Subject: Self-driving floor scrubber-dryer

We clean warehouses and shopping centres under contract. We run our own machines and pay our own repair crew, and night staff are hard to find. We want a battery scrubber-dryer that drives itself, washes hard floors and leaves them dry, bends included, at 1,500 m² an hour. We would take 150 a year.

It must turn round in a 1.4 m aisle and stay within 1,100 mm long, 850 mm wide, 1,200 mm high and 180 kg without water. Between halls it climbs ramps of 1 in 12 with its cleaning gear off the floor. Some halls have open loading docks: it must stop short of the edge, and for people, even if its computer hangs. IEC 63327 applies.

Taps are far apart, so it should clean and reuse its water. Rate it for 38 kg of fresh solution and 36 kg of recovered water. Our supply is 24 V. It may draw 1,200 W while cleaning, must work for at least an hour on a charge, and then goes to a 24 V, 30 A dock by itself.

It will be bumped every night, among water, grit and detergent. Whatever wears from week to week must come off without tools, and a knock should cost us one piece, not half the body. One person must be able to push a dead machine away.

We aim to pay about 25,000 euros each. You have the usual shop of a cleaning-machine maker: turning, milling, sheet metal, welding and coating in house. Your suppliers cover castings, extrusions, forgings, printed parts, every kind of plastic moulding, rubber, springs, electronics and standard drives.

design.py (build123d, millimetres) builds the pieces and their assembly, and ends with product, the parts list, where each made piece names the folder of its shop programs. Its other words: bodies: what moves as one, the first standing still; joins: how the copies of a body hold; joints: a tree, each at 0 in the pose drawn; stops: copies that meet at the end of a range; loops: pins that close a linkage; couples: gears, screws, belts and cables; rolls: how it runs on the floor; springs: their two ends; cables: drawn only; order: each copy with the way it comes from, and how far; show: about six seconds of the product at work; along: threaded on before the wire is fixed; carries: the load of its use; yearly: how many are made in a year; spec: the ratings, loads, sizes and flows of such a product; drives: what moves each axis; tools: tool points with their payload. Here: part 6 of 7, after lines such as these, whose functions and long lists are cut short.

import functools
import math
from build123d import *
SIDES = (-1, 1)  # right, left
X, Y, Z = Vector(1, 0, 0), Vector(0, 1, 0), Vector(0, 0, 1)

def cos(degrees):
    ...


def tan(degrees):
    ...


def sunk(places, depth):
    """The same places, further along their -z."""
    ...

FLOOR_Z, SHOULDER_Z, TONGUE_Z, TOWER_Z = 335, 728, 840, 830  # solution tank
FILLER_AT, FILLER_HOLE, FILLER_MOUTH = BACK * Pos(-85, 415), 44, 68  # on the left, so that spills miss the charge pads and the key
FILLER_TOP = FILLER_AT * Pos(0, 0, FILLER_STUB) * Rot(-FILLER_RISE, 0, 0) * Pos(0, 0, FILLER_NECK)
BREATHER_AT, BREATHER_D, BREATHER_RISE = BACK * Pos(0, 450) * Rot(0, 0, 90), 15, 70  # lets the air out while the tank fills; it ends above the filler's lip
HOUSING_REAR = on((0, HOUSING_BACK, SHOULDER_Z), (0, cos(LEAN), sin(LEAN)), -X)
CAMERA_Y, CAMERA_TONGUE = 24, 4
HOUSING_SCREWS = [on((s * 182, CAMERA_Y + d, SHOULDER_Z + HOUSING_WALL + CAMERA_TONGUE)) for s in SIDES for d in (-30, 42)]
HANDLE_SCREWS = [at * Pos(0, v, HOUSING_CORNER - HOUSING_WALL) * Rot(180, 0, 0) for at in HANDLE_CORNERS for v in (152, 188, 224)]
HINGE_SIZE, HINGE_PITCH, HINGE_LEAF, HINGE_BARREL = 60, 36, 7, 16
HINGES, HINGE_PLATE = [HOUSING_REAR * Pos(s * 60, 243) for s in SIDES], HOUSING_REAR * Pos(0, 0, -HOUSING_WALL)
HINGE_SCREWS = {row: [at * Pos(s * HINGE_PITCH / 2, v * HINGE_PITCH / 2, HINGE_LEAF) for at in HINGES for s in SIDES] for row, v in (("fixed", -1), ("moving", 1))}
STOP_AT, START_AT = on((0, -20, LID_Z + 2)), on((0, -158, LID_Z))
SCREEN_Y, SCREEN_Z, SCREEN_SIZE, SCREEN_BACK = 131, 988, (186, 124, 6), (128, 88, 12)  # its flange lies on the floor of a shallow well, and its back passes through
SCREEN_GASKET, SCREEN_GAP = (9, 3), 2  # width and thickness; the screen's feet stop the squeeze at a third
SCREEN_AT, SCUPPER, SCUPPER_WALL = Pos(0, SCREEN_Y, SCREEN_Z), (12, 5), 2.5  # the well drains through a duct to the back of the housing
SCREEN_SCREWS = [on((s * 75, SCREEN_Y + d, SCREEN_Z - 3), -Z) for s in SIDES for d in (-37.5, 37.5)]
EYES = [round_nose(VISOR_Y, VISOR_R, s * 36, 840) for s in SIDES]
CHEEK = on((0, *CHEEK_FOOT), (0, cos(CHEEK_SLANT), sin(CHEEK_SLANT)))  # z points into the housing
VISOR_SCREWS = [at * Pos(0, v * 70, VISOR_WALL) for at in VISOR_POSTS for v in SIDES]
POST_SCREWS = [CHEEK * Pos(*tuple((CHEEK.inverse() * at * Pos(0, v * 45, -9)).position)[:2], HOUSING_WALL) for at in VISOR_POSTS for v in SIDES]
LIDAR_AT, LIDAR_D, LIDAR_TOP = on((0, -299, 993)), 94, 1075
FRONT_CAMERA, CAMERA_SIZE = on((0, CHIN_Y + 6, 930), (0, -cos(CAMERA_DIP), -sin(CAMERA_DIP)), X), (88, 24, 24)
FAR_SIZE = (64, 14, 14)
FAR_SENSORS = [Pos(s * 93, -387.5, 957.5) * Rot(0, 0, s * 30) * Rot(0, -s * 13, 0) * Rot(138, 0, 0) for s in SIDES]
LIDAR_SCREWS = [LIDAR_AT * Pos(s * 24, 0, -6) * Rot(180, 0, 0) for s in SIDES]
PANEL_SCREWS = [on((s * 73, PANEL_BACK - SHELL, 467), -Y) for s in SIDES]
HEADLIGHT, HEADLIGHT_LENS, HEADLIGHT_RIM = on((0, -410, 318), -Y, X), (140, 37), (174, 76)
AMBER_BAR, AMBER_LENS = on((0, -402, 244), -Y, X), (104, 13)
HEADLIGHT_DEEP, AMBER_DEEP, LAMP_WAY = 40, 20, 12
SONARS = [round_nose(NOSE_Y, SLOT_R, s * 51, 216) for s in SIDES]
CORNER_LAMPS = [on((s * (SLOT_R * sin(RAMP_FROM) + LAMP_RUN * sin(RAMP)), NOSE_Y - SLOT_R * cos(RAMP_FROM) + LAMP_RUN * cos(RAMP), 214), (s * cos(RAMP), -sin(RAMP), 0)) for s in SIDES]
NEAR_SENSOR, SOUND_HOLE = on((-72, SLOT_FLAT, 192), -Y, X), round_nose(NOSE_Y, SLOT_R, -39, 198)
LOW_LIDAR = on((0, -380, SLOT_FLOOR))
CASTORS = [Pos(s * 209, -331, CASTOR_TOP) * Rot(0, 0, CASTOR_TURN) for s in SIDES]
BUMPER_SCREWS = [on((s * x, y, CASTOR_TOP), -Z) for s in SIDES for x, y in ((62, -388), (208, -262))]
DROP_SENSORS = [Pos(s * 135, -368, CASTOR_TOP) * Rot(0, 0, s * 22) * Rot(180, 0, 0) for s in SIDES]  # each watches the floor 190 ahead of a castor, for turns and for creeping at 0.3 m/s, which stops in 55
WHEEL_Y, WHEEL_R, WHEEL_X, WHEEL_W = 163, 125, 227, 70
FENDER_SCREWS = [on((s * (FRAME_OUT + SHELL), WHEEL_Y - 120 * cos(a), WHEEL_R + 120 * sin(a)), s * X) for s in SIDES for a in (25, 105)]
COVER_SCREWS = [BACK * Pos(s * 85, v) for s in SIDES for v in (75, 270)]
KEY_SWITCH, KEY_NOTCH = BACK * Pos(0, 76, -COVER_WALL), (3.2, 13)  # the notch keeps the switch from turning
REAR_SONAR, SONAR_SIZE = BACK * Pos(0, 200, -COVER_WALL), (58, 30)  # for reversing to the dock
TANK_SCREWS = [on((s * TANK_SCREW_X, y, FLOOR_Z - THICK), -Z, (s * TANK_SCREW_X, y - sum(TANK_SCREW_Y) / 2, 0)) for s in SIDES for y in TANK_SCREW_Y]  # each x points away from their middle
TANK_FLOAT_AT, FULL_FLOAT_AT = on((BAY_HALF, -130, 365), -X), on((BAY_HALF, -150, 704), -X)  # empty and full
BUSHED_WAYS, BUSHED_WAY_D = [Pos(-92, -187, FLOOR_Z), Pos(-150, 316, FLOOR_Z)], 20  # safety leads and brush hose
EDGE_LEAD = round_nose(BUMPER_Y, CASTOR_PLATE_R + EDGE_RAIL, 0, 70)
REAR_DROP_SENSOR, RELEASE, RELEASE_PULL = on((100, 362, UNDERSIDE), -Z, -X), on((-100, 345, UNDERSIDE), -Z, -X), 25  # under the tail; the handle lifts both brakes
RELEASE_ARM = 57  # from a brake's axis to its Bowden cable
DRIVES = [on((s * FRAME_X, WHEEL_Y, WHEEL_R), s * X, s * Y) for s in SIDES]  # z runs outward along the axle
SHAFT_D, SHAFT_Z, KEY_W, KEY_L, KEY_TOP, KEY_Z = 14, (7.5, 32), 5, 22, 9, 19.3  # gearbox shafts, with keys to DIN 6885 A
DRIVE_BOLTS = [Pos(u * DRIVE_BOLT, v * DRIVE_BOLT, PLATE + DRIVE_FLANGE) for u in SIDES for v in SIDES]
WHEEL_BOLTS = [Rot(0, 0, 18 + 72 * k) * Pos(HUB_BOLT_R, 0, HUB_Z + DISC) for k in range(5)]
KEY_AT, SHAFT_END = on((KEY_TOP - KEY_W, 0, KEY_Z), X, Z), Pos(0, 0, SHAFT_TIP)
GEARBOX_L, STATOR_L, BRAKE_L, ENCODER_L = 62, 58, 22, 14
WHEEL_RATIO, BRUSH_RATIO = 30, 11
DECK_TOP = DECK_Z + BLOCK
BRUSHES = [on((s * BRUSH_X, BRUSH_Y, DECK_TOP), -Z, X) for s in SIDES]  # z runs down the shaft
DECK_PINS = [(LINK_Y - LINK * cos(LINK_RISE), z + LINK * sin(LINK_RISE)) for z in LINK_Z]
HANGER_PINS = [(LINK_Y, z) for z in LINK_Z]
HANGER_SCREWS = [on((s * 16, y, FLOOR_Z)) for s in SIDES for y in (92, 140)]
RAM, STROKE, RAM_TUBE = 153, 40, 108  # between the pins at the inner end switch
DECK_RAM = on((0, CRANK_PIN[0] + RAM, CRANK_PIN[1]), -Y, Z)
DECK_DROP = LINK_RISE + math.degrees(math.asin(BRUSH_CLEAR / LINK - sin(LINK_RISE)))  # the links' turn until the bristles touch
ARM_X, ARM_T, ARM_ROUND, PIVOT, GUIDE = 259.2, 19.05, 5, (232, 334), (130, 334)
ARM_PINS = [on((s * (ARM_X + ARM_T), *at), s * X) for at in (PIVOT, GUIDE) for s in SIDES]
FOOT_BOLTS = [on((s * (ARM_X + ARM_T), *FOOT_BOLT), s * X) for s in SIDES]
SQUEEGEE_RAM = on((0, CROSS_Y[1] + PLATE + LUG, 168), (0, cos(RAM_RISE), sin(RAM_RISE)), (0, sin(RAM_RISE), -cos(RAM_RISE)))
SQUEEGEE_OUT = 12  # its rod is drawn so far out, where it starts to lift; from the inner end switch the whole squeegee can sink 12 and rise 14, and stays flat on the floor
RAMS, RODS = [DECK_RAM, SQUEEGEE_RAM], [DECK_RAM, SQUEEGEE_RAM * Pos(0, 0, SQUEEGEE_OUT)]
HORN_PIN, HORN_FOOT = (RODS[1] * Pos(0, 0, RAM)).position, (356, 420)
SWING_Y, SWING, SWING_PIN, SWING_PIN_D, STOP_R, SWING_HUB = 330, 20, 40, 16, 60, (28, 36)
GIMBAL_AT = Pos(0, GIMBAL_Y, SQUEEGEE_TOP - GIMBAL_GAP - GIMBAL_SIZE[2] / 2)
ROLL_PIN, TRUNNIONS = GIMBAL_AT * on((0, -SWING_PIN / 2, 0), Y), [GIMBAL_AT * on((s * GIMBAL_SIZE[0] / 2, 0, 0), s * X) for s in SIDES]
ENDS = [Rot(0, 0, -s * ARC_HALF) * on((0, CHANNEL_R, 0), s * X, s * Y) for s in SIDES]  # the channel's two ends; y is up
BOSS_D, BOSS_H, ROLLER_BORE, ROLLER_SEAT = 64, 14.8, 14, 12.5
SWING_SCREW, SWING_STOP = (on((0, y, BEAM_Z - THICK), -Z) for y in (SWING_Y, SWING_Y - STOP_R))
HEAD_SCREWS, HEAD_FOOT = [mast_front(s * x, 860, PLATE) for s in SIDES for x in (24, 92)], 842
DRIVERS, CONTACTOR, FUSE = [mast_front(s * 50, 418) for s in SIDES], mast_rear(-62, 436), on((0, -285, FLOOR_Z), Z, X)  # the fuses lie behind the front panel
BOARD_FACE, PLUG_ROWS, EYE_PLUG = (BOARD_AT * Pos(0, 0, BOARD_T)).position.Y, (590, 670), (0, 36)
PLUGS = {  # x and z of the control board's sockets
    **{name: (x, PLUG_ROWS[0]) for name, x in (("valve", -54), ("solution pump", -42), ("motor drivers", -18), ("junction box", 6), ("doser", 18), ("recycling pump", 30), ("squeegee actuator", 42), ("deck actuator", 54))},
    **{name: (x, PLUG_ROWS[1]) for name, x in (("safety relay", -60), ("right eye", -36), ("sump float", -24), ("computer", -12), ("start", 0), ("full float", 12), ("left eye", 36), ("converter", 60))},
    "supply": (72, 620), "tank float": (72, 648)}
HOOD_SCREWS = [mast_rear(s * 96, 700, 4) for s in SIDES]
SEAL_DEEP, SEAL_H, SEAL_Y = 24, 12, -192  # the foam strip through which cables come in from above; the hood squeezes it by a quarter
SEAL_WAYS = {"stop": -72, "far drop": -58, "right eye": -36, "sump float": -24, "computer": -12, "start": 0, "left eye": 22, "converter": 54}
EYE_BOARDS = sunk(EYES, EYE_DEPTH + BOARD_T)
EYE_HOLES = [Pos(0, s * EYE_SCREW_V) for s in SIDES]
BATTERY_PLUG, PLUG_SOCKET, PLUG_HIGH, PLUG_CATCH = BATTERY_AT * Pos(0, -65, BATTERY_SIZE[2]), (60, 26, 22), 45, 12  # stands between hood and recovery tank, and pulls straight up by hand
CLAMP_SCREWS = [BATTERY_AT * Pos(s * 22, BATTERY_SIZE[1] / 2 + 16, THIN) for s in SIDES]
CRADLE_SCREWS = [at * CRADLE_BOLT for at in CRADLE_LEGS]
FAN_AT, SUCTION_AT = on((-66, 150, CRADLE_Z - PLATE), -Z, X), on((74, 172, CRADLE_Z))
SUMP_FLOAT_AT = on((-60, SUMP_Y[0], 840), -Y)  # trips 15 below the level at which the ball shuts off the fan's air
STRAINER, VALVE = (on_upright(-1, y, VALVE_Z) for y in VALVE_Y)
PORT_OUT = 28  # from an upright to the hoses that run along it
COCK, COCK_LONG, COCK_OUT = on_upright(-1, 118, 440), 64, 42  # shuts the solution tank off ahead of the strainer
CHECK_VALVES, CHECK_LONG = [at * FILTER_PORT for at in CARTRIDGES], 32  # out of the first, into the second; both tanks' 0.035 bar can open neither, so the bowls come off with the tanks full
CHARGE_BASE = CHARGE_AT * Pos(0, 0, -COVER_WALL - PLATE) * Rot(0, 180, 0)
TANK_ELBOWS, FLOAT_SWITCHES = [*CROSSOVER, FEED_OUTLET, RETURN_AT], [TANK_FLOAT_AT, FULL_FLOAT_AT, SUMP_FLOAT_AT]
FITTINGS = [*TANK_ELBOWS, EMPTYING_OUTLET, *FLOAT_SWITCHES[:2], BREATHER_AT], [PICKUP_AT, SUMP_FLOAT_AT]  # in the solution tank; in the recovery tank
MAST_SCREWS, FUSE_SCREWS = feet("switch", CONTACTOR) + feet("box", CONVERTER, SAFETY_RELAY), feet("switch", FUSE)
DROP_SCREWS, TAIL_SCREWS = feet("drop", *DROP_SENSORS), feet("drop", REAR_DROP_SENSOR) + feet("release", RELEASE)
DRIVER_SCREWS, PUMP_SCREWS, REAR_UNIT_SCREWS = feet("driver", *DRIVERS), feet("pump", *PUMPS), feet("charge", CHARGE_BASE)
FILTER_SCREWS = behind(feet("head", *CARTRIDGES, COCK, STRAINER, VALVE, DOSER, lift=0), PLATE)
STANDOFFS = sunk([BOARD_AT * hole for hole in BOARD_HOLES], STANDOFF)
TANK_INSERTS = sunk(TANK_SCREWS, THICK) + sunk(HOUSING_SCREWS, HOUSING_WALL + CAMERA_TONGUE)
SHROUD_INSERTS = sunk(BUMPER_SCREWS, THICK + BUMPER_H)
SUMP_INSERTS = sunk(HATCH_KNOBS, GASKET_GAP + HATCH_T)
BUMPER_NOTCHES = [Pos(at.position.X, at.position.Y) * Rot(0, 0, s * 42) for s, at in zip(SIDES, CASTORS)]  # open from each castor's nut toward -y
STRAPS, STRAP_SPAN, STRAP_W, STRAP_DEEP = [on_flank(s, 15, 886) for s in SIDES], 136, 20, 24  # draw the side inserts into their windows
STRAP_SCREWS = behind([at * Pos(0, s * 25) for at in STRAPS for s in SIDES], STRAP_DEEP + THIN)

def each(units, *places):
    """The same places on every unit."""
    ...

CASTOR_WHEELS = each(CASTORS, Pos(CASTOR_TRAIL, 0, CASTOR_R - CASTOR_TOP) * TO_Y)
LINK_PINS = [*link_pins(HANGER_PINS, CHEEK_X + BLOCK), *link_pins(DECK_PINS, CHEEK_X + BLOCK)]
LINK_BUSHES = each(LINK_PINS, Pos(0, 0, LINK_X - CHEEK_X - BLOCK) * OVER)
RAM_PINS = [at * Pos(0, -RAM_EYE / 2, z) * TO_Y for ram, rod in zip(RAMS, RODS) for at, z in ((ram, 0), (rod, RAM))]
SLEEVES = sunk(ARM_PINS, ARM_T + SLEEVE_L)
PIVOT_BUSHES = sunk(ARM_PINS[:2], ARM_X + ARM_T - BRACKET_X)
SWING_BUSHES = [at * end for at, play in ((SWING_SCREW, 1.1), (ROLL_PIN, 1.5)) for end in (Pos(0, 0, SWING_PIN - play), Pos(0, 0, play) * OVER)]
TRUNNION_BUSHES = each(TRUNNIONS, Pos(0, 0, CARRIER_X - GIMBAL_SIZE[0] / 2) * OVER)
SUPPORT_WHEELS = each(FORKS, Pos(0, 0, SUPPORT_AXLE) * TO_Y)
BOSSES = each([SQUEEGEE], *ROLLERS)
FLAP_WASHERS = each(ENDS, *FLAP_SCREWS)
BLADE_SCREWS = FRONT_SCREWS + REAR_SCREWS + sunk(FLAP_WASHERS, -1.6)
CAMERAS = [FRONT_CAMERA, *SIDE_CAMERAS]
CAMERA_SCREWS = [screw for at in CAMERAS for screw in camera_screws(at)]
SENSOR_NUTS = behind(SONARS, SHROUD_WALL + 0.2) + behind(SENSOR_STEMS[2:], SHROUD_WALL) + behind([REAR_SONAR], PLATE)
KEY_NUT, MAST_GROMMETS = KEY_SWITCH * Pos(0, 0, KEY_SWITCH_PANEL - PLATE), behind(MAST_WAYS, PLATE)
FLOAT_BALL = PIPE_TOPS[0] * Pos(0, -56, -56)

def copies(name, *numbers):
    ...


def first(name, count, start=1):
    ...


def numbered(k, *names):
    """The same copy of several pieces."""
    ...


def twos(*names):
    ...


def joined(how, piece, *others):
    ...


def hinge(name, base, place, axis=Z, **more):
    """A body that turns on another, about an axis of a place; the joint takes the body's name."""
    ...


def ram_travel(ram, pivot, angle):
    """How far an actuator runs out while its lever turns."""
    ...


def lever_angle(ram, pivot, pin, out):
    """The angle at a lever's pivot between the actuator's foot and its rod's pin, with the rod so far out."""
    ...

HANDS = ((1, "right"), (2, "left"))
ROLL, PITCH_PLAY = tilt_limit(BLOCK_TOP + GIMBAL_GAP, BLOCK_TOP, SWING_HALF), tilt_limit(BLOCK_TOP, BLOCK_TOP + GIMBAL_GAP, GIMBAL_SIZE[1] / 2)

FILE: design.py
DECK_STROKE, SQUEEGEE_STROKE = ram_travel(DECK_RAM, HANGER_PINS[1], DECK_DROP), STROKE - SQUEEGEE_OUT
ARM_LIFT = lever_angle(SQUEEGEE_RAM, PIVOT, HORN_PIN, STROKE) - lever_angle(SQUEEGEE_RAM, PIVOT, HORN_PIN, SQUEEGEE_OUT)  # at the outer end switch
BODIES = {
    "frame": ["Chassis plate-1"],
    "lower links": ["Link tube-1", *copies("Link", 1, 2), *copies("Link bush", 1, 2, 5, 6)],
    "upper links": ["Link tube-2", "Crank-1", *copies("Link", 3, 4), *copies("Link bush", 3, 4, 7, 8)],
    "deck": ["Deck plate-1", "Nozzle tee-1", "Nozzle elbow-1", *twos("Deck tower", "Brush gearbox", "Brush stator"), *first("Link pin", 4, 5), *first("Brush motor screw", 8)],
    "deck actuator": numbered(1, "Actuator case", "Actuator pin", "Actuator nut"),
    "deck rod": ["Actuator rod-1", *numbered(2, "Actuator pin", "Actuator nut")],
    "squeegee actuator": ["Actuator case-2", *numbered(3, "Actuator pin", "Actuator nut")],
    "squeegee rod": ["Actuator rod-2", *numbered(4, "Actuator pin", "Actuator nut")],
    "lift frame": [*numbered(1, "Beam", "Right lift arm", "Left lift arm", "Horn"), *twos("Swing pin", "Swing nut", "Beam tab", "Foot bolt", "Toe knob", "Trim spring"), *copies("Spring post", 3, 4),
                   *twos("Centring spring"), *[copy for name in ("Arm sleeve", "Arm washer", "Arm screw", "Sleeve washer", "Arm nut") for copy in first(name, 4)]],
    "swing bracket": [*numbered(1, "Swing plate", "Swing hub", "Roll lug"), *twos("Swing bush", "Spring post"), "Swing pin-3"],
    "gimbal": ["Gimbal block-1", *first("Swing bush", 2, 3), *first("Link pin", 2, 9)],
    "squeegee": [*numbered(1, "Carrier plate", "Squeegee plate", "Front wall", "Rear wall", "Front blade", "Rear blade", "Front band", "Rear band", "Suction port"), *first("Band screw", 20),
                 *first("Flap washer", 4), *first("Jam nut", 4), *first("Support nut", 4), *first("Link bush", 2, 9),
                 *twos("Carrier lug", "End plate", "End flap", "Roller boss", "Roller washer", "Roller screw", "Support fork", "Lead fork", "Port screw", "Squeegee knob")],
    "lid": [*numbered(1, "Lid", "Lid pull", "Lid brace", "Console", "Screen gasket", "Touch screen", "Stop button", "Stop button nut", "Start button", "Start button nut"), *twos("Moving hinge leaf"), *first("Screen screw", 4), *first("Console screw", 4)],
    "fan": ["Fan impeller-1"],
    "float": ["Float ball-1"],
    "key": ["Key switch lock-1"],
    "cock": ["Cock lever-1"],
    "brake release": ["Release handle-1"],
}
JOINTS = [
    # The deck's range ends where new bristles touch, and the lift frame's where the straight blades do; both sink on as bristles wear and blades bend
    hinge("upper links", "frame", Pos(0, *HANGER_PINS[1]), X, range=[0, DECK_DROP]),
    hinge("lower links", "frame", Pos(0, *HANGER_PINS[0]), X, range=[0, DECK_DROP]),
    hinge("deck", "upper links", Pos(0, *DECK_PINS[1]), X, range=[-DECK_DROP, 0]),
    hinge("lift frame", "frame", Pos(0, *PIVOT), X, range=[0, ARM_LIFT]),
    {**hinge("swing bracket", "lift frame", SWING_SCREW, -Z, range=[-SWING, SWING]), "name": "squeegee"},
    # The floor works the gimbal; lifted, the squeegee hangs back against its stop, with its tips up
    {**hinge("gimbal", "swing bracket", GIMBAL_AT, Y, range=[-ROLL, ROLL], holds_by="load", after={"squeegee lift": SQUEEGEE_STROKE}), "name": "squeegee roll"},
    {**hinge("squeegee", "gimbal", GIMBAL_AT, X, range=[-PITCH_PLAY, PITCH_PLAY], holds_by="load", after={"squeegee lift": SQUEEGEE_STROKE}), "name": "squeegee pitch"},
    hinge("lid", "frame", HINGES[0] * Pos(0, 0, HINGE_BARREL / 2), X, range=[0, 90], holds_by=["Fixed hinge leaf-1", "Moving hinge leaf-1"]),
    hinge("fan", "frame", FAN_AT * Pos(0, 0, 100)),
    hinge("float", "frame", FLOAT_BALL, type="slide", range=[0, 40.4], holds_by="load"),  # from the cage's floor to the seat
    hinge("key", "frame", KEY_SWITCH, range=[-90, 0], holds_by=["Key switch head-1", "Key switch lock-1"]),
    hinge("cock", "frame", COCK * Pos(0, 0, PORT_OUT), range=[0, 90], holds_by=["Cock body-1", "Cock lever-1"]),
    hinge("brake release", "frame", RELEASE * Pos(0, 0, 14), Y, type="slide", range=[0, RELEASE_PULL], holds_by=["Release guide-1", "Release handle-1"]),
]
LOOPS = [{"between": ["lower links", "deck"], "at": [0, *DECK_PINS[0]], "axis": [1, 0, 0]}]
COUPLES, MOTORS = [], [{"joint": "fan", "by": ["Fan case-1", "Fan impeller-1"], "rated": 0.125, "peak": 0.2, "speed": 18000 * 6}]
JOINS = [
    *joined("weld", "Chassis plate-1", *twos("Side plate", "Rim", "Panel post", "Side upright"), *first("Battery stop", 3), *numbered(1, "Front cross plate", "Rear upright", "Mast")),
    ["Side upright-1", "Clip post-1", "weld"],
    *joined("weld", "Castor plate-1", *twos("Side plate", "Guard"), "Front cross plate-1", "Edge rail-1"),
    *joined("weld", "Front cross plate-1", *twos("Side plate")),
    *joined("weld", "Rear cross plate-1", *twos("Side plate"), "Actuator lug-2"),
    *joined("weld", "Hanger plate-1", *twos("Hanger cheek"), "Actuator lug-1"),
    *joined("weld", "Cradle-1", *first("Cradle leg", 4)),
    *joined("weld", "Deck plate-1", *twos("Deck tower")),
    *joined("weld", "Link tube-1", "Link-1", "Link-2"),
    *joined("weld", "Link tube-2", "Link-3", "Link-4", "Crank-1"),
    *joined("weld", "Beam-1", *twos("Beam tab"), "Horn-1", *copies("Spring post", 3, 4)),
    *joined("weld", "Swing plate-1", "Swing hub-1", "Roll lug-1", *twos("Spring post")),
    *joined("weld", "Carrier plate-1", *twos("Carrier lug")),
    *joined("weld", "Squeegee plate-1", "Front wall-1", "Rear wall-1"),  # stainless: TIG
    # Plastic bushes are sold oversize for an H7 seat, and are drawn as they sit in it
    *[[f"Link-{k}", f"Link bush-{n}", "press"] for k in (1, 2, 3, 4) for n in (k, k + 4)],
    *joined("press", "Swing hub-1", *twos("Swing bush")), *joined("press", "Gimbal block-1", *first("Swing bush", 2, 3)),
    *[[f"Carrier lug-{k}", f"Link bush-{k + 8}", "press"] for k in (1, 2)],
    *joined("press", "Mast-1", *first("Standoff", 6), *first("Mast grommet", 4)),
    *joined("press", "Chassis plate-1", *twos("Cable grommet"), "Hose grommet-1"),
    *joined("press", "Solution tank-1", *first("Fitting grommet", 8)),
    ["Solution tank-1", "Filler neck-1", "weld"], ["Recovery tank-1", "Drain spigot-1", "weld"],  # spin welds
    ["Filler neck-1", "Filler basket-1", "rests"], ["Filler neck-1", "Filler cap-1", "press"], ["Pickup coupling-1", "Pickup screen-1", "press"],
    *joined("press", "Recovery tank-1", *twos("Recovery tank insert", "Pipe grommet"), *first("Fitting grommet", 2, 9)),
    *[[f"Fitting grommet-{k}", fitting, "press"] for k, fitting in enumerate([*first("Tank elbow", 4), "Hose elbow-1", *twos("Float switch"), "Breather-1", "Pickup coupling-1", "Float switch-3"], 1)],
    *joined("press", "Shroud-1", *first("Shroud insert", 4)),
    *joined("glue", "Visor-1", *twos("Eye lens")), *joined("glue", "Rear cover-1", *first("Cover cleat", 4)),
    *joined("glue", "Pod-1", *twos("Far drop sensor")),
    *joined("glue", "Grip-1", "Right handle bracket-1", "Left handle bracket-1"),
    *joined("glue", "Battery-1", *twos("Tank buffer")), ["Battery-1", "Battery plug-1", "snap"],
    *[[seat, "Recovery tank-1", "rests"] for seat in ("Cradle-1", *twos("Tank buffer"))],
    ["Battery clamp-1", "Clamp pad-1", "glue"], ["Fan case-1", "Fan seal-1", "glue"], ["Key switch head-1", "Key switch contacts-1", "clamp"],
    ["Standpipe-1", "Float cage-1", "glue"], ["Standpipe-2", "Debris basket-1", "rests"], ["Shroud-1", "Service cover-1", "snap"],
    *joined("glue", "Lid-1", "Console-1", "Lid pull-1", "Lid brace-1"), ["Console-1", "Screen gasket-1", "glue"],
    ["Tank cover-1", "Tank gasket-1", "glue"], ["Edge rail-1", "Bump edge-1", "glue"], ["Mast-1", "Cable seal-1", "glue"],
    ["Emptying hose-1", "Hose elbow-1", "press"], *joined("clamp", "Emptying hose-1", "Hose clip-1", "Hose clamp-1"),
    ["Drain hose-1", "Drain spigot-1", "press"], *joined("clamp", "Drain hose-1", "Drain clip-1", "Drain clamp-1"),
]
for k, (ram, rod, name, lever, stroke) in enumerate(zip(RAMS, RODS, ("deck", "squeegee"), ("upper links", "lift frame"), (DECK_STROKE, SQUEEGEE_STROKE)), 1):
    JOINTS += [hinge(f"{name} actuator", "frame", ram, Y, range=[-8, 8]),
               {**hinge(f"{name} rod", f"{name} actuator", ram * Pos(0, 0, 80)), "name": f"{name} lift", "type": "slide", "range": [0, stroke]}]
    LOOPS += [{"between": [f"{name} rod", lever], "at": list((rod * Pos(0, 0, RAM)).position), "axis": [1, 0, 0]}]
    MOTORS += [{"joint": f"{name} lift", "by": numbered(k, "Actuator case", "Actuator rod"), "rated": 750, "peak": 900, "speed": 15, "brake": True}]  # its self-locking screw is the brake
for k, hand in HANDS:
    s, Hand = SIDES[k - 1], hand.capitalize()
    BODIES |= {
        f"{hand} wheel": [*numbered(k, "Axle", "Traction output", "Key", "Shaft washer", "Shaft screw", "Circlip", "Tyre", "Wheel rim", "Hub cap"), *first("Bearing inner ring", 2, 2 * k - 1),
                          *first("Wheel bolt", 5, 5 * k - 4)],
        f"{hand} brush": [*numbered(k, "Brush hub", "Brush output", "Brush", "Keeper ring"), *numbered(k + 2, "Key", "Shaft washer", "Shaft screw"), *first("Drive pin", 3, 3 * k - 2), *first("Magnet", 3, 3 * k - 2)],
        f"{hand} wheel rotor": [f"Traction rotor-{k}"], f"{hand} brush rotor": [f"Brush rotor-{k}"], f"{hand} castor": [f"Castor fork-{k}"], f"{hand} castor wheel": [f"Castor wheel-{k}"],
        f"{hand} roller": [f"Wall roller-{k}"], f"{hand} support wheel": [f"Support wheel-{k}"], f"{hand} lead wheel": [f"Lead wheel-{k}"],
    }
    JOINTS += [
        hinge(f"{hand} wheel", "frame", DRIVES[k - 1] * Pos(0, 0, SHAFT_Z[1]), s * Z),
        hinge(f"{hand} wheel rotor", "frame", DRIVES[k - 1] * Pos(0, 0, -GEARBOX_L), s * Z),
        hinge(f"{hand} brush", "deck", BRUSHES[k - 1]),
        hinge(f"{hand} brush rotor", "deck", BRUSHES[k - 1] * Pos(0, 0, -GEARBOX_L)),
        hinge(f"{hand} castor", "frame", CASTORS[k - 1]),
        hinge(f"{hand} castor wheel", f"{hand} castor", CASTOR_WHEELS[k - 1]),
        hinge(f"{hand} roller", "squeegee", BOSSES[k - 1] * Pos(0, 0, BOSS_H)),
        hinge(f"{hand} support wheel", "squeegee", SUPPORT_WHEELS[k - 1]),
        hinge(f"{hand} lead wheel", "squeegee", SUPPORT_WHEELS[k + 1]),
    ]
    for name, motor, ratio, rating in (("wheel", "Traction", WHEEL_RATIO, {"rated": 21, "peak": 43, "speed": 600, "brake": True}), ("brush", "Brush", BRUSH_RATIO, {"rated": 4.7, "peak": 9, "speed": 1620})):
        COUPLES += [{"follows": f"{hand} {name} rotor", "drive": f"{hand} {name}", "ratio": ratio, "between": numbered(k, f"{motor} rotor", f"{motor} output"), "unit": True}]
        MOTORS += [{"joint": f"{hand} {name}", "by": numbered(k, f"{motor} stator", f"{motor} rotor"), **rating}]
    JOINS += [
        [f"Side plate-{k}", f"{Hand} pivot bracket-1", "weld"], [f"{Hand} pivot bracket-1", f"Pivot bush-{k}", "press"],
        *joined("press", f"Axle housing-{k}", *first("Bearing outer ring", 2, 2 * k - 1), f"Axle seal-{k}"),
        *joined("press", f"Axle-{k}", *first("Bearing inner ring", 2, 2 * k - 1), f"Hub cap-{k}"),
        *joined("press", f"Brush hub-{k}", *first("Drive pin", 3, 3 * k - 2)),
        *joined("glue", f"Brush hub-{k}", *first("Magnet", 3, 3 * k - 2)),
        *joined("magnet", f"Keeper ring-{k}", *first("Magnet", 3, 3 * k - 2)),
        *joined("weld", f"End plate-{k}", "Front wall-1", "Rear wall-1"), *joined("weld", f"Side upright-{k}", *first("Cover keeper", 2, 2 * k - 1)),
        [f"Pipe grommet-{k}", f"Standpipe-{k}", "press"],
    ]


def put(names, way=Z, travel=60, **more):
    """A step of the order: one copy or several, and the way that they come from."""
    return [{"put": [names] if isinstance(names, str) else names, "from": [round(v, 5) for v in way], "travel": travel, **more}]


def put_by(names, *moves):
    """A step whose way in has several moves, given from its place outward."""
    return [{"put": names, "path": [[round(v, 3) for v in move] for move in moves]}]


def out(place):
    return Plane(place).z_dir


def fit(name, places, start=1, travel=60, sense=1):
    """Copies that each go in along the z of their place; those that go the same way share a step."""
    steps = {}
    for k, at in enumerate(places, start):
        steps.setdefault(tuple(round(sense * v, 5) + 0 for v in out(at)), []).append(f"{name}-{k}")
    return [step for way, names in steps.items() for step in put(names, way, travel)]

def group(name, *steps):
    return [{"group": name, "steps": sum(steps, [])}]


def axle_steps(k, at):
    """No press force passes through the balls. The axle goes into the outer bearing while a tube anvil, put in through the empty inner seat, backs its inner ring.
    The inner bearing follows under a flat sleeve that bears on both its rings, with the axle's hub and the housing's flange on a stepped nest."""
    way, inner, outer = out(at), 2 * k - 1, 2 * k
    bearing = lambda n: numbered(n, "Bearing inner ring", "Bearing outer ring")
    motor = numbered(k, "Traction gearbox", "Traction output", "Traction stator", "Traction rotor", "Traction brake", "Traction encoder")
    return [*group(f"axle {k}", put(f"Axle housing-{k}"), put(bearing(outer), way), put(f"Axle seal-{k}", way), put(f"Axle-{k}", way, 80), put(bearing(inner), -way), put(f"Circlip-{k}", -way)),
            *group(f"gearmotor {k}", put(motor), put_by([f"Key-{k}"], KEY_W * out(at * KEY_AT), 60 * way)),
            *put(f"@gearmotor {k}", -Z, 200), *put(f"@axle {k}", way, 120)]


def brush_steps(k):
    return [*group(f"brush hub {k}", put(f"Brush hub-{k}"), put(first("Drive pin", 3, 3 * k - 2), -Z), put(first("Magnet", 3, 3 * k - 2), -Z)),
            *group(f"brush motor {k}", put(numbered(k, "Brush gearbox", "Brush output", "Brush stator", "Brush rotor")), put(f"Key-{k + 2}", X))]


def camera_steps(k):
    return put(f"Depth camera-{k}", out(CAMERAS[k - 1])) + fit("Camera screw", CAMERA_SCREWS[2 * k - 2:2 * k], 2 * k - 1)


def fork_steps(kind, nut):
    """Each fork takes its jam nut, and goes in from below."""
    return [step for k in (1, 2) for step in group(f"{kind.lower()} fork {k}", put(numbered(k, f"{kind} fork", f"{kind} wheel")), put(f"Jam nut-{nut + k - 1}")) + put(f"@{kind.lower()} fork {k}", -Z)]


def ram_pin_steps(k):
    return fit("Actuator pin", RAM_PINS[k - 1:k], k, 40) + fit("Actuator nut", RAM_PINS[k - 1:k], k, 12, -1)


# Screws and plain nuts in metal go in with medium threadlocker. Thumb screws and the knurled nuts of the squeegee's wheels stay dry, as they must turn by hand.
ORDER = sum([
    # the chassis is welded and coated before anything else goes on
    put("Chassis plate-1"), put(twos("Side plate"), -Z), put(["Front cross plate-1", "Rear cross plate-1"], -Z, 300), put("Actuator lug-2", Y, 120), put("Rim-1", -X), put("Rim-2", X),
    put("Right pivot bracket-1", -X, 100), put("Left pivot bracket-1", X, 100), put("Castor plate-1", -Z), put(twos("Guard"), -Z), put("Edge rail-1", -Y, 150),
    put([*twos("Panel post", "Side upright"), *first("Battery stop", 3), "Rear upright-1", "Mast-1"], Z, 600), put(["Clip post-1", *first("Cover keeper", 2)], -X), put(first("Cover keeper", 2, 3), X),
    fit("Pivot bush", PIVOT_BUSHES), fit("Standoff", STANDOFFS, sense=-1), put([*twos("Cable grommet"), "Hose grommet-1"]), fit("Mast grommet", MAST_GROMMETS),
    # brush deck, on the bench
    group("hanger", put("Hanger plate-1"), put([*twos("Hanger cheek"), "Actuator lug-1"], -Z)),
    *[group(f"links {k}", put(f"Link tube-{k}"), put("Crank-1", X) if k == 2 else [], put(f"Link-{2 * k - 1}", -X), put(f"Link-{2 * k}", X),
            *[fit("Link bush", LINK_BUSHES[n - 1:n + 1], n, 30) for n in (2 * k - 1, 2 * k + 3)]) for k in (1, 2)],
    brush_steps(1), brush_steps(2),
    group("brush deck", put("Deck plate-1"), put(twos("Deck tower")), put("@links 1", Y, 200), put("@links 2", Y, 200), fit("Link pin", LINK_PINS[4:], 5),
          put(numbered(1, "Actuator case", "Actuator rod"), Z, 100), ram_pin_steps(2), put("@hanger", Z, 250), fit("Link pin", LINK_PINS[:4]), ram_pin_steps(1), put(["Nozzle tee-1", "Nozzle elbow-1"]),
          put("@brush motor 1", Z, 200), put("@brush motor 2", Z, 200), put(first("Brush motor screw", 8), -Z), put("@brush hub 1", -Z), put("@brush hub 2", -Z),
          put(copies("Shaft washer", 3, 4), -Z), put(copies("Shaft screw", 3, 4), -Z)),
    put("@brush deck", -Z, 300), fit("Hanger screw", HANGER_SCREWS),
    # traction
    axle_steps(1, DRIVES[0]), axle_steps(2, DRIVES[1]), fit("Drive screw", each(DRIVES, *DRIVE_BOLTS), travel=120), fit("Shaft washer", DRIVES, travel=120), fit("Shaft screw", DRIVES, travel=120),
    put(["Release guide-1", "Release handle-1"], -Z), put("Drop sensor-3", -Z), fit("Underside screw", TAIL_SCREWS, 5),
    put("Right fender-1", -X, 120), put("Left fender-1", X, 120), fit("Fender screw", FENDER_SCREWS, travel=120),
    # squeegee lift
    group("swing plate", put("Swing plate-1"), put("Swing hub-1"), put(twos("Spring post")), put("Roll lug-1", -Z), fit("Swing bush", SWING_BUSHES[:2])),
    group("gimbal", put("Gimbal block-1"), fit("Swing bush", SWING_BUSHES[2:], 3)),
    group("carrier", put("Carrier plate-1"), put(twos("Carrier lug"), -Z), fit("Link bush", TRUNNION_BUSHES, 9, 30), fork_steps("Lead", 3), put(first("Support nut", 2, 3))),
    group("beam", put("Beam-1"), put([*twos("Beam tab"), "Horn-1"]), put(copies("Spring post", 3, 4), -Z), put("@swing plate", -Z), put(twos("Swing pin"), -Z, 80), put(twos("Swing nut")),
          put("@gimbal", -Z), put("Swing pin-3", Y, 80), put("@carrier", Y, 200), fit("Link pin", TRUNNIONS, 9, 30), put(twos("Centring spring"), Y, 160), put(twos("Trim spring"))),
    fit("Arm sleeve", SLEEVES), put("Right lift arm-1", -X), put("Left lift arm-1", X), fit("Arm washer", ARM_PINS),
    put(first("Sleeve washer", 4)), put(first("Arm nut", 4)), fit("Arm screw", ARM_PINS),
    put("@beam", -Z, 200), fit("Foot bolt", FOOT_BOLTS), put(twos("Toe knob")), put_by(numbered(2, "Actuator case", "Actuator rod"), (0, -10, 28), 60 * X, 250 * Y), ram_pin_steps(3), ram_pin_steps(4),
    # electrics and water, on the open chassis
    put("Control board-1", Y), put(first("Board screw", 6), Y), put(numbered(1, "Contactor", "Converter", "Safety relay"), Y), fit("Mast unit screw", MAST_SCREWS),
    put("Cable seal-1", Y), put("Electrics hood-1", Y, 100), fit("Hood screw", HOOD_SCREWS, travel=100),
    put(["Key switch head-1", "Key switch lock-1"], out(KEY_SWITCH)), put("Key switch nut-1", -out(KEY_SWITCH)), put("Key switch contacts-1", -out(KEY_SWITCH)),
    put("Junction box-1", -Y, 200), put(twos("Junction screw"), -Y), put(twos("Pump"), -Y, 120), fit("Pump screw", PUMP_SCREWS),
    put(["Charge block-1", *twos("Charge pad")], out(CHARGE_BASE), 16), fit("Rear unit screw", REAR_UNIT_SCREWS, travel=30), fit("Sonar", [REAR_SONAR], 3), fit("Sensor nut", SENSOR_NUTS[6:], 7, 20),
    put(twos("Cartridge filter"), X, 100), put(["Strainer-1", "Solution valve-1", "Detergent doser-1"], -X, 100), put(["Cock body-1", "Cock lever-1"], -X, 100), fit("Filter screw", FILTER_SCREWS),
    fit("Check valve", CHECK_VALVES),
    group("cradle", put("Cradle-1"), put(first("Cradle leg", 4), -Z), put(["Fan case-1", "Fan impeller-1"], -Z, 220), put(first("Fan screw", 3), -Z, 200), put("Fan seal-1")), put("@cradle", Z, 600), fit("Cradle screw", CRADLE_SCREWS),
    group("solution tank", put("Solution tank-1"), fit("Solution tank insert", TANK_INSERTS), fit("Fitting grommet", FITTINGS[0]), fit("Tank elbow", TANK_ELBOWS), put("Hose elbow-1", -Z),
          put(twos("Float switch"), -X, 80), fit("Filler neck", [FILLER_AT]), fit("Filler basket", [FILLER_TOP], travel=80), fit("Filler cap", [FILLER_TOP]), fit("Breather", [BREATHER_AT])),
    put("@solution tank", Z, 700), fit("Solution tank washer", TANK_SCREWS), fit("Solution tank screw", TANK_SCREWS), put("Hose clip-1", -X), put("Clip screw-1", -X),
    *[put_by([f"Motor driver-{k}"], -45 * Y, -at.position.X * X, -200 * Y) for k, at in enumerate(DRIVERS, 1)], fit("Driver screw", DRIVER_SCREWS),
    put_by(["Fuse holder-1"], 5 * Z, -200 * Y), fit("Fuse screw", FUSE_SCREWS),
    # housing, head and visor
    group("handle", put("Grip-1"), put("Right handle bracket-1", -X), put("Left handle bracket-1", X)),
    group("housing", put("Housing-1"), put("Right side insert-1", -X), put("Left side insert-1", X),
          *[put_by([f"{name}-{k}"], 120 * sense * out(at), 200 * Z) for name, places, sense in (("Insert strap", STRAPS, -1), ("Strap screw", STRAP_SCREWS, 1)) for k, at in enumerate(places, 1)],
          put("@handle", Y, 120), put(twos("Visor post"), -out(CHEEK)),
          *[put_by([f"Post screw-{k}"], 30 * out(at), -at.position.X * X, (0, 100, 300)) for k, at in enumerate(POST_SCREWS, 1)],
          *[put_by([f"{name}-{k}"], 120 * out(at), 200 * Z) for name, places in (("Handle plate", HANDLE_SCREWS[::3]), ("Handle screw", HANDLE_SCREWS)) for k, at in enumerate(places, 1)]),
    put("@housing", Z, 300), put("Drain clip-1", X), put("Drain clip screw-1", X),
    *[group(f"{hand} camera", put(f"{hand.capitalize()} camera bracket-1"), camera_steps(k + 1)) + put(f"@{hand} camera", SIDES[k - 1] * X, 120) for k, hand in HANDS],
    *[put_by([f"{name}-{k}"], 30 * Z, -at.position.X * X, 300 * Z) for name in ("Housing washer", "Housing screw") for k, at in enumerate(HOUSING_SCREWS, 1)],
    group("head", put("Pod-1"), fit("Far drop sensor", FAR_SENSORS), camera_steps(1), put(numbered(1, "Lidar base", "Lidar window", "Lidar cap")), fit("Lidar screw", LIDAR_SCREWS), put(["Right brow-1", "Left brow-1"], -Z, 100),
          put("Head plate-1", -Z), put(first("Pod screw", 8), -Z), put("Computer-1", -Z, 120), put(first("Computer screw", 4), -Z)),
    put("@head", -Y, 300), fit("Head washer", HEAD_SCREWS), fit("Head screw", HEAD_SCREWS), *[put_by(first(name, 4), 120 * Y, 100 * Z) for name in ("Brow washer", "Brow screw")],
    group("visor", put("Visor-1"), fit("Eye lens", EYES, sense=-1), fit("Eye board", EYES, sense=-1), fit("Eye screw", each(EYES, *EYE_HOLES), sense=-1)),
    put("@visor", -Y, 400), fit("Visor tab", VISOR_SCREWS), fit("Visor screw", VISOR_SCREWS),
    put_by(["Hinge plate-1"], -40 * out(HINGE_PLATE), (0, -40, 0), 200 * Z), *[put(numbered(k, "Fixed hinge leaf", "Moving hinge leaf"), Z, 100) for k in (1, 2)], fit("Hinge screw", HINGE_SCREWS["fixed"], travel=25),
    # battery and recovery tank go in through the hatch, and the battery's plug goes on by hand; for service the tank's three hoses come off, and its straight fittings lift out through the cradle
    group("battery", put("Battery-1"), put(twos("Tank buffer"))), put_by(["@battery"], 205 * Z, 65 * Y, 500 * Z),
    group("battery clamp", put("Battery clamp-1"), put("Clamp pad-1", -Z)), put("@battery clamp", Z, 700), fit("Clamp screw", CLAMP_SCREWS), put_by(["Battery plug-1"], 40 * Z, 120 * Y, 520 * Z),
    group("tank cover", put("Tank cover-1"), put("Tank gasket-1", -Z)),
    group("recovery tank", put("Recovery tank-1"), put("Drain spigot-1", -Z), *[put_by([f"Recovery tank insert-{k}"], -25 * Z, -at.position.X * X, 100 * Z) for k, at in enumerate(SUMP_INSERTS, 1)],
          put(twos("Pipe grommet"), -Z), fit("Fitting grommet", FITTINGS[1], 9), put("Float switch-3", -Y, 80), put("Pickup coupling-1", -Z, 120), put("Pickup screen-1", Z, 400),
          put(twos("Standpipe"), -Z, 400), put(["Float cage-1", "Float ball-1"], Z, 200), put("Debris basket-1", Z, 200), put("@tank cover"), put(twos("Cover knob"))),
    put("@recovery tank", Z, 550),
    put("Emptying hose-1", in_place="threaded"), put("Hose clamp-1", in_place="threaded"),
    group("lid", put("Lid-1"), put(["Console-1", "Lid pull-1"]), put("Lid brace-1", -Z), put("Screen gasket-1"), put("Touch screen-1"), fit("Screen screw", SCREEN_SCREWS),
          put(["Stop button-1", "Start button-1"]), put(["Stop button nut-1", "Start button nut-1"], -Z)),
    put("@lid", Plane(HOUSING_REAR).y_dir, 100), fit("Console screw", HINGE_SCREWS["moving"]),
    # skirt and covers
    group("shroud", put("Shroud-1"), fit("Shroud insert", SHROUD_INSERTS, travel=14, sense=-1), put("Service cover-1", -Y), fit("Sonar", SONARS), fit("Corner lamp", CORNER_LAMPS), fit("Proximity sensor", [NEAR_SENSOR], travel=100),
          put(["Low lidar base-1", "Low lidar window-1"], Z, 200), fit("Sensor nut", SENSOR_NUTS[:6], travel=20)),
    put("@shroud", -Y, 560), put("Bumper-1", -Y, 300), fit("Bumper screw", BUMPER_SCREWS), put("Bump edge-1", -Y, 150), put(twos("Drop sensor"), -Z), fit("Underside screw", DROP_SCREWS),
    group("front panel", put("Front panel-1"), put(["Headlight body-1", "Headlight lens-1"], -Y), put(["Amber lamp body-1", "Amber lamp lens-1"], -Y), put(first("Lamp screw", 4), Y)),
    put("@front panel", -Y, 150), fit("Panel washer", PANEL_SCREWS, travel=100), fit("Panel screw", PANEL_SCREWS, travel=100),
    group("rear cover", put("Rear cover-1"), put(first("Cover cleat", 2), X), put(first("Cover cleat", 2, 3), -X)), put("@rear cover", Y, 320), fit("Rear cover screw", COVER_SCREWS),
    # the drain hose passes outside the cover; its clamp is reached through the left groove
    put("Drain hose-1", in_place="threaded"), [{"put": ["Drain clamp-1"], "along": "Drain hose-1"}],
    # wheels and cleaning tools
    fit("Castor nut", each(BUMPER_NOTCHES, Rot(90, 0, 0))),
    *[put(numbered(k, "Castor head", "Castor fork", "Castor wheel"), -Z) + put(numbered(k, "Tyre", "Wheel rim"), SIDES[k - 1] * X, 120) for k in (1, 2)],
    fit("Wheel bolt", each(DRIVES, *WHEEL_BOLTS)), fit("Hub cap", DRIVES), *[put(numbered(k, "Brush", "Keeper ring"), -Z) for k in (1, 2)],
    group("squeegee", put("Squeegee plate-1"), put(["Front wall-1", "Rear wall-1"], -Z), put(twos("End plate"), -Z), put(["Front blade-1", "Rear blade-1"], -Z), put(["Front band-1", "Rear band-1"], -Z),
          fit("End flap", ENDS), fit("Flap washer", FLAP_WASHERS), fit("Band screw", BLADE_SCREWS, travel=20),
          put(twos("Roller boss")), put(twos("Wall roller")), put(twos("Roller washer")), put(twos("Roller screw")),
          fork_steps("Support", 1), put(twos("Support nut")), put("Suction port-1"), put(twos("Port screw"))),
    put("@squeegee", Y, 300), put(twos("Squeegee knob")),
], [])


def cable(d, finish, *corners):
    """A run along corners, which are rounded to over three diameters; a body's name among them carries the corners after it."""
    body, points = "frame", []
    for corner in corners:
        if isinstance(corner, str):
            body = corner
        else:
            points.append((body, Vector(corner.position if isinstance(corner, Location) else corner)))
    ways, radius = [(b - a).normalized() for (_, a), (_, b) in zip(points, points[1:])], 3.2 * d
    through = [(*points[0], ways[0])]
    for (body, at), a, b in zip(points[1:], ways, ways[1:]):
        half = a.get_angle(b) / 2
        run, cut = radius * tan(half), radius / cos(half) - radius
        through += [(body, at - a * run, a), (body, at + (b - a).normalized() * cut, (a + b).normalized()), (body, at + b * run, b)]
    through.append((*points[-1], ways[-1]))
    return {"d": d, "finish": finish, "through": [[body, [round(v, 2) for v in at], [round(v, 4) for v in way]] for body, at, way in through]}


def lead(at, start, end):
    """Two corners on a place's z axis."""
    return sunk([at], -start) + sunk([at], -end)


def to_board(plug, pin=0):
    """Turns into a socket of the control board."""
    x, z = PLUGS[plug]
    return [(x, LOOM_Y, z + pin), (x, BOARD_FACE, z + pin)]


def up_mast(plug):
    """From under the chassis plate up the mast, to the board's lower row of sockets."""
    x = PLUGS[plug][0] / 2
    return [(x, -150, LOOM_Z), (x, -191, LOOM_Z), (x, -191, 470), (2 * x, LOOM_Y, 560), *to_board(plug)]


def from_rear(x, lane, plug):
    """Down through the plate behind the fan, and forward under its right side."""
    return [(x, 244, LOOM_Z), (lane, 205, LOOM_Z), (lane, -50, LOOM_Z), *up_mast(plug)]


def from_driver(x, z):
    return [(x, -229, DRIVER_Z[0]), (x, -229, z)]


def through_seal(way):
    """Down through the hood's seal, to the board's upper row of sockets."""
    return [(SEAL_WAYS[way], SEAL_Y, 864), (SEAL_WAYS[way], SEAL_Y, 716), *to_board(way)]


def to_relay(k, z):
    """One of five leads from under the chassis plate, through its grommet and up to the safety relay."""
    x, y, _ = (BUSHED_WAYS[0] * Rot(0, 0, 180 + 72 * k) * Pos(4.5, 0)).position
    lane = (-75, -65, -55, -60, -70)[k]
    return [(x, y, z), (x, y, 520), (lane, -169, 600), (lane, -169, RELAY_Z[0])]


def to_junction(lane, z):
    """Forward under the chassis plate, through the front cross plate and into a side of the junction box."""
    s = math.copysign(1, lane)
    return [(lane, -190, LOOM_Z), (lane - s * 14, -280, 284), (lane - s * 14, -280, z), (s * 54, -272, z)]


def from_battery(s):
    """From the plug over a slack loop, under the hood and into a grommet of the mast."""
    return [BATTERY_PLUG * Pos(s * 14, 0, PLUG_HIGH), (s * 14, PLUG_Y, 650), (s * 72, PLUG_Y, 650), (s * 72, PLUG_Y, 562), (s * 72, -186, 495)]


def round_hinge(s, lane):
    """From the lid round a loop at its hinge, and forward along the housing's side."""
    return [(s * (14 + lane), 222 - lane, 944), "frame", (s * (172 - lane), 222 - lane, 944), (s * (172 - lane), -70, 950), (s * (45 - lane), -140, 957)]


POWER, RETURN, SIGNAL, WATER = "red rubber", "black rubber", "grey rubber", "white plastic"
LOOM_Y, LOOM_Z, DRIVER_Z, RELAY_Z, FUSE_TOP = -178, 302, (368, 468), (738, 812), FLOOR_Z + 38
COMPUTER_BACK, PLUG_Y, ENCODER_Z = -262, BATTERY_PLUG.position.Y, -GEARBOX_L - STATOR_L - BRAKE_L - ENCODER_L / 2

# Supply rails
#   24 V main, battery, 80 A fuse, contactor with precharge: both motor drivers, 65 A peak, in 16 mm2.
#   24 V control, battery, 10 A fuse: control board, 7 A. Each of its outlets has a fuse of its own: converter 5 A, on a 10 A plug;
#   pumps and junction box 1.5 A; valve, doser, eyes and safety relay 0.5 A. The actuators' bridges limit their own current to 2.4 A.
#   12 V, converter, 5 A: computer, which feeds the 3D lidar, the screen and (5 V, USB) the three cameras; low lidar, by the junction box.
#   5 V, regulator on the control board, 0.5 A: its controller and CAN transceiver.
#   Charging, 24 V 30 A, in 6 mm2: dock contacts to the 40 A fuse, and back from the left driver's minus bolt.
#   The battery's plug carries both main leads, and on its pilot contacts the key switch, which works the battery's own output switch and so cuts every rail.
# Loads and inputs
#   Right driver: right wheel motor with its Hall sensors (26 A peak), brake and encoder; right brush (14 A peak); suction fan (13 A).
#   Left driver: left wheel motor, brake and encoder; left brush. Both take their orders by CAN from the control board.
#   Control board: both actuators (2 A each), both pumps, valve, doser, eyes, three float switches, start button; serial link to the computer.
#   Junction box, on the board's CAN: low lidar, three sonars, proximity sensor, three drop sensors, headlight, amber and corner lamps.
#   Safety relay, with no controller between: the stop button's two NC contacts; the bump edge, the two far drop sensors and both wheels' encoders,
#   on leads of their own; and, wired straight through the junction box, the low lidar's two near fields, the drop sensors and the brake release's switch.
#     Emergency stop (stop button, brake release, a broken limit): it takes the torque off both drivers, drops the contactor, reads back its mirror contact
#     and, by gates on the board, blocks both actuators' bridges; the brakes close by their springs. The start button's second contact re-arms it.
#     Protective stop (bump edge, near field, a drop sensor): it takes the torque off and lets the brakes close, but leaves contactor and actuators live, and
#     tells the board (HALTED). The board lifts deck and squeegee, and asks for BACK_OFF; the relay then gives the torque back, and by the encoders allows each
#     wheel 0.3 m/s away from the tripped end only. Once the sensor is clear, the robot goes on by itself.
#     Near fields: 1.0 m ahead; but 60 mm round the nose while neither wheel, nor the difference between them, is over 0.2 m/s.
#     Limits: 1.31 m/s ahead while both far drop sensors see floor 1.0 m ahead of the castors; a protective stop if either loses it at speed, and 0.3 m/s until it sees floor again; 0.3 m/s in reverse.
#   The release handle lifts both brakes by Bowden cables, with or without power, and the robot rolls by hand.
# A hose is drawn from tip to tip of its spigots; it is pushed over them and clamped
CABLES = [
    cable(7, POWER, *from_battery(1), (72, -274, 495), (14, -274, 440), (14, -274, FUSE_TOP)),
    cable(7, POWER, (-14, -274, FUSE_TOP), (-14, -274, 440), (-66, -274, 509), (-66, -172, 509), (-52, -172, 460)),
    cable(7, POWER, (-60, -183, 460), (-60, -183, 497), (-60, -229, 497), (-60, -229, DRIVER_Z[1])),
    cable(7, RETURN, *from_battery(-1), (-72, -229, 495), (-72, -229, DRIVER_Z[1])),
    *[cable(d, finish, (-6, -224, z), (6, -224, z)) for d, finish, z in ((7, POWER, 455), (7, RETURN, 440), (4, SIGNAL, 390))],
    cable(4, POWER, (0, -262, FUSE_TOP), (0, -262, 470), (60, -262, 509), (60, LOOM_Y, 509), (72, LOOM_Y, 560), *to_board("supply", -2.5)),
    cable(4, RETURN, (58, -229, DRIVER_Z[1]), (58, -229, 499), (58, -168, 499), (58, -168, 548), (84, -168, 590), *to_board("supply", 2.5)),
    cable(5, POWER, *lead(CHARGE_BASE * Pos(5, 0), 12, 50), (5, 244, 458), (5, 244, 281), (-136, 190, 281), (-136, -20, 281), (18, -140, 281), (18, -229, 281), (18, -229, 356), (18, -255, 356)),
    cable(5, RETURN, *lead(CHARGE_BASE * Pos(-3, 0), 12, 50), (-3, 244, 458), (-3, 244, 288), (-136, 190, 288), (-136, -20, 288), (30, -140, 288), *from_driver(30, 288)[::-1]),
    cable(4, SIGNAL, *lead(KEY_SWITCH, -45, -66), (-70, 262, 412), (-155, 262, 412), (-155, 20, 412), (-155, PLUG_Y, 600), (-100, PLUG_Y, 530), BATTERY_PLUG * Pos(-PLUG_SOCKET[0] / 2 - 4, 0, 10)),
    *[cable(4, finish, (PLUGS[plug][0], LOOM_Y, RELAY_Z[0]), *to_board(plug)) for plug, finish in (("safety relay", SIGNAL), ("converter", POWER))],
    cable(4, POWER, (44, -177, RELAY_Z[0]), (44, -177, 715), (44, -161, 690), (36, -161, 520), (36, -191, 470), (36, -191, 272), (26, -262, 272), (26, -262, 228)),
    cable(4, POWER, *[(SEAL_WAYS["converter"], SEAL_Y, z) for z in (RELAY_Z[1], 890)], (48, -235, 900), (48, COMPUTER_BACK, 900)),
    cable(4, SIGNAL, (-48, COMPUTER_BACK, 900), (-48, -235, 900), (-54, -188, 890), *through_seal("computer")),
    cable(4, SIGNAL, *from_driver(-14, 316), (-9, -191, 316), *up_mast("motor drivers")[2:]),
    # safety circuit: bump edge, sensors, torque off, both encoders, contactor; and the brakes' release
    cable(4, SIGNAL, EDGE_LEAD, (0, -310, 70), (-100, -292, 150), (-100, -292, 278), *to_relay(0, 278)),
    cable(4, SIGNAL, (-32, -262, 228), (-32, -262, 295), (-106, -262, 295), *to_relay(1, 295)),
    cable(4, SIGNAL, *from_driver(-30, 308), *to_relay(2, 308)),
    cable(4, SIGNAL, *[DRIVES[0] * Pos(0, v, ENCODER_Z) for v in (23, 80)], (-68, 130, 272), (-68, -150, 272), *to_relay(3, 272)),
    cable(4, SIGNAL, *[DRIVES[1] * Pos(0, v, ENCODER_Z) for v in (23, 70)], (-26, 186, 225), (-74, 130, 272), (-74, -100, 272), (-94, -140, 300), *to_relay(4, 300)),
    cable(4, SIGNAL, (-80, -169, RELAY_Z[0]), (-80, -169, 640), (-102, -172, 560), (-102, -172, 436), (-86, -172, 436)),
    cable(4, SIGNAL, *[RELEASE * Pos(0, v, 9) for v in (-30, -50)], (-130, 262, LOOM_Z), *to_junction(-130, 178)),
    cable(5, RETURN, *[RELEASE * Pos(8, v, 17) for v in (-30, -56)], (-100, 250, 240), (-90, 190, 236), *lead(DRIVES[0] * Pos(0, RELEASE_ARM), -78, -GEARBOX_L - STATOR_L)),
    cable(5, RETURN, *[RELEASE * Pos(-8, v, 17) for v in (-30, -56)], (-70, 232, 250), (90, 222, 250), *lead(DRIVES[1] * Pos(0, RELEASE_ARM), -78, -GEARBOX_L - STATOR_L)),
    # motors
    *[cable(8, RETURN, *from_driver(s * 72, 262), (s * 80, 78, 262), (s * 80, 78, WHEEL_R), (s * 80, WHEEL_Y - 38, WHEEL_R)) for s in SIDES],
    *[cable(5, SIGNAL, *from_driver(s * 58, 248), (s * 64, 120, 248), (s * 37, WHEEL_Y - 14, 222), (s * 37, WHEEL_Y - 14, WHEEL_R + 32)) for s in SIDES],
    *[cable(6, RETURN, *from_driver(s * 87, 240), (s * 96, -170, 240), (s * 106, -140, 296), "deck", (s * 106, -62, 296), (s * 106, -62, DECK_TOP + GEARBOX_L + STATOR_L)) for s in SIDES],
    cable(6, RETURN, *from_driver(-44, 318), (-86, -160, 318), (-86, -30, 318), (-92, 20, 302), (-88, 150, 302), (-88, 150, FAN_AT.position.Z - 150)),
    cable(4, SIGNAL, "deck actuator", DECK_RAM * Pos(-30, -18.5, 29), DECK_RAM * Pos(-30, -58, 29), "frame", (58, 90, LOOM_Z), (58, -50, LOOM_Z), *up_mast("deck actuator")),
    cable(4, SIGNAL, "squeegee actuator", SQUEEGEE_RAM * Pos(-30, 18.5, 29), SQUEEGEE_RAM * Pos(-30, 58, 29), "frame", (-58, 200, 272), (-58, 90, LOOM_Z), (-58, -30, LOOM_Z), *up_mast("squeegee actuator")),
    cable(4, SIGNAL, (-30, 281, 368), (-30, 244, 368), *from_rear(-30, -112, "solution pump")),
    cable(4, SIGNAL, (24, 281, 368), (24, 244, 368), *from_rear(24, -100, "recycling pump")),
    cable(4, SIGNAL, (-190, 271, 570), (-172, 298, 578), (-120, 298, 560), (-12, 262, 460), (-12, 244, 420), *from_rear(-12, -106, "doser")),
    cable(4, SIGNAL, *[VALVE * Pos(u, 32, 25) for u in (-16, -50)], (-150, 300, 610), (-38, 262, 470), (-38, 244, 420), *from_rear(-38, -118, "valve")),
    # water level, lid and head
    cable(4, SIGNAL, TANK_FLOAT_AT * Pos(-13, 0, 4), (155, -130, 480), (153, -168, 528), (98, -168, 528), (98, -168, 648), *to_board("tank float")),
    cable(4, SIGNAL, FULL_FLOAT_AT * Pos(13, 0, 4), (154, -150, 640), (153, -161, 538), (92, -161, 538), (92, -161, 610), (12, -165, 640), *to_board("full float")),
    cable(4, SIGNAL, *lead(SUMP_FLOAT_AT, 5, 22), (-52, -140, 953), (-52, -198, 953), (-52, -198, 900), *through_seal("sump float")),
    cable(4, SIGNAL, "lid", SCREEN_AT * Pos(0, 0, SCREEN_GAP - SCREEN_BACK[2]), (0, SCREEN_Y, 944), *round_hinge(1, 6), (39, -236, 957), (39, -236, 920), (39, COMPUTER_BACK, 920)),
    cable(4, SIGNAL, "lid", *[STOP_AT * Pos(0, v, -40) for v in (10, 60)], *round_hinge(-1, 0), (-45, -198, 957), (-45, -198, 928), (-45, -178, 908), (-80, -174, 880), *[(SEAL_WAYS["stop"], SEAL_Y, z) for z in (860, RELAY_Z[1])]),
    cable(4, SIGNAL, "lid", *lead(START_AT, -30, -52), (-20, -60, 944), *round_hinge(-1, 6), (-39, -198, 957), (-39, -198, 925), *through_seal("start")),
    *[cable(4, SIGNAL, (s * 250.9, CAMERA_Y, 742.9), (s * 242, CAMERA_Y, 753), (s * 200, CAMERA_Y, 753), (s * 200, -40, 830), (s * 190, -90, 940), (s * 47, -158, 963), (s * 47, -236, 963), (s * 47, -236, 912),
            (s * 47, COMPUTER_BACK, 912)) for s in SIDES],
    cable(5, SIGNAL, *lead(LIDAR_AT, 0, -33), (0, -236, 960), (0, -236, 915), (0, COMPUTER_BACK, 915)),

    cable(4, SIGNAL, *lead(FAR_SENSORS[1] * Pos(0, 2), -FAR_SIZE[2], -26), (40, -354, 980), (-40, -354, 980), *lead(FAR_SENSORS[0] * Pos(0, 2), -26, -FAR_SIZE[2])),
    cable(4, SIGNAL, *lead(FAR_SENSORS[0] * Pos(0, -2), -FAR_SIZE[2], -26), (-46, -348, 980), (-18, -346, 978), (-7, -290, 962), (-7, -236, 962), (-7, -236, 881),
          *[(SEAL_WAYS["far drop"], y, z) for y, z in ((-236, 881), (SEAL_Y, 881), (SEAL_Y, RELAY_Z[1]))]),
    cable(4, SIGNAL, *lead(FRONT_CAMERA, -CAMERA_SIZE[2], -36), (0, -356, 925), (0, -338, 925)),
    *[cable(4, SIGNAL, *lead(at * Pos(*EYE_PLUG), 0, -55), (s * 66, -240, 888), (s * 66, -186, 888), *through_seal(f"{hand} eye"))
      for s, (_, hand), at in zip(SIDES, HANDS, EYE_BOARDS)],
    # sensors and lamps in the skirt
    cable(5, SIGNAL, (-24, -262, 228), (-24, -262, 276), (3, -191, 276), *up_mast("junction box")[2:]),
    cable(4, SIGNAL, *lead(LOW_LIDAR, -14, -28), (0, -264, 122), (0, -264, 172)),
    *[cable(4, SIGNAL, *lead(at, -14, -30), (s * 54, -262, 216)) for s, at in zip(SIDES, SONARS)],
    *[cable(4, SIGNAL, *lead(at, -14, -72), (s * 150, -165, 222), (s * 118, -215, 262), (s * 110, -270, 262), (s * 42, -270, 262), (s * 42, -270, 228)) for s, at in zip(SIDES, CORNER_LAMPS)],
    cable(4, SIGNAL, *lead(NEAR_SENSOR, -14, -52), (-54, -270, 192)),
    cable(4, SIGNAL, *lead(HEADLIGHT, -HEADLIGHT_DEEP, -75), (10, -268, 300), (10, -268, 228)),
    cable(4, SIGNAL, *lead(AMBER_BAR, -AMBER_DEEP, -52), (0, -350, 288), (-8, -268, 288), (-8, -268, 228)),
    *[cable(4, SIGNAL, *[at * Pos(0, v, 12) for v in (-12, -60)], (s * 40, -272, 140), (s * 40, -272, 172)) for s, at in zip(SIDES, DROP_SENSORS)],
    cable(4, SIGNAL, *[REAR_DROP_SENSOR * Pos(0, v, 12) for v in (-12, -60)], (146, 250, LOOM_Z), (146, 70, LOOM_Z), (124, 0, LOOM_Z), *to_junction(124, 184)),
    cable(4, SIGNAL, *lead(REAR_SONAR, -14, -40), (-21, 262, 470), (-21, 244, 420), (-21, 244, 296), (-124, 222, 296), *to_junction(-124, 184)),
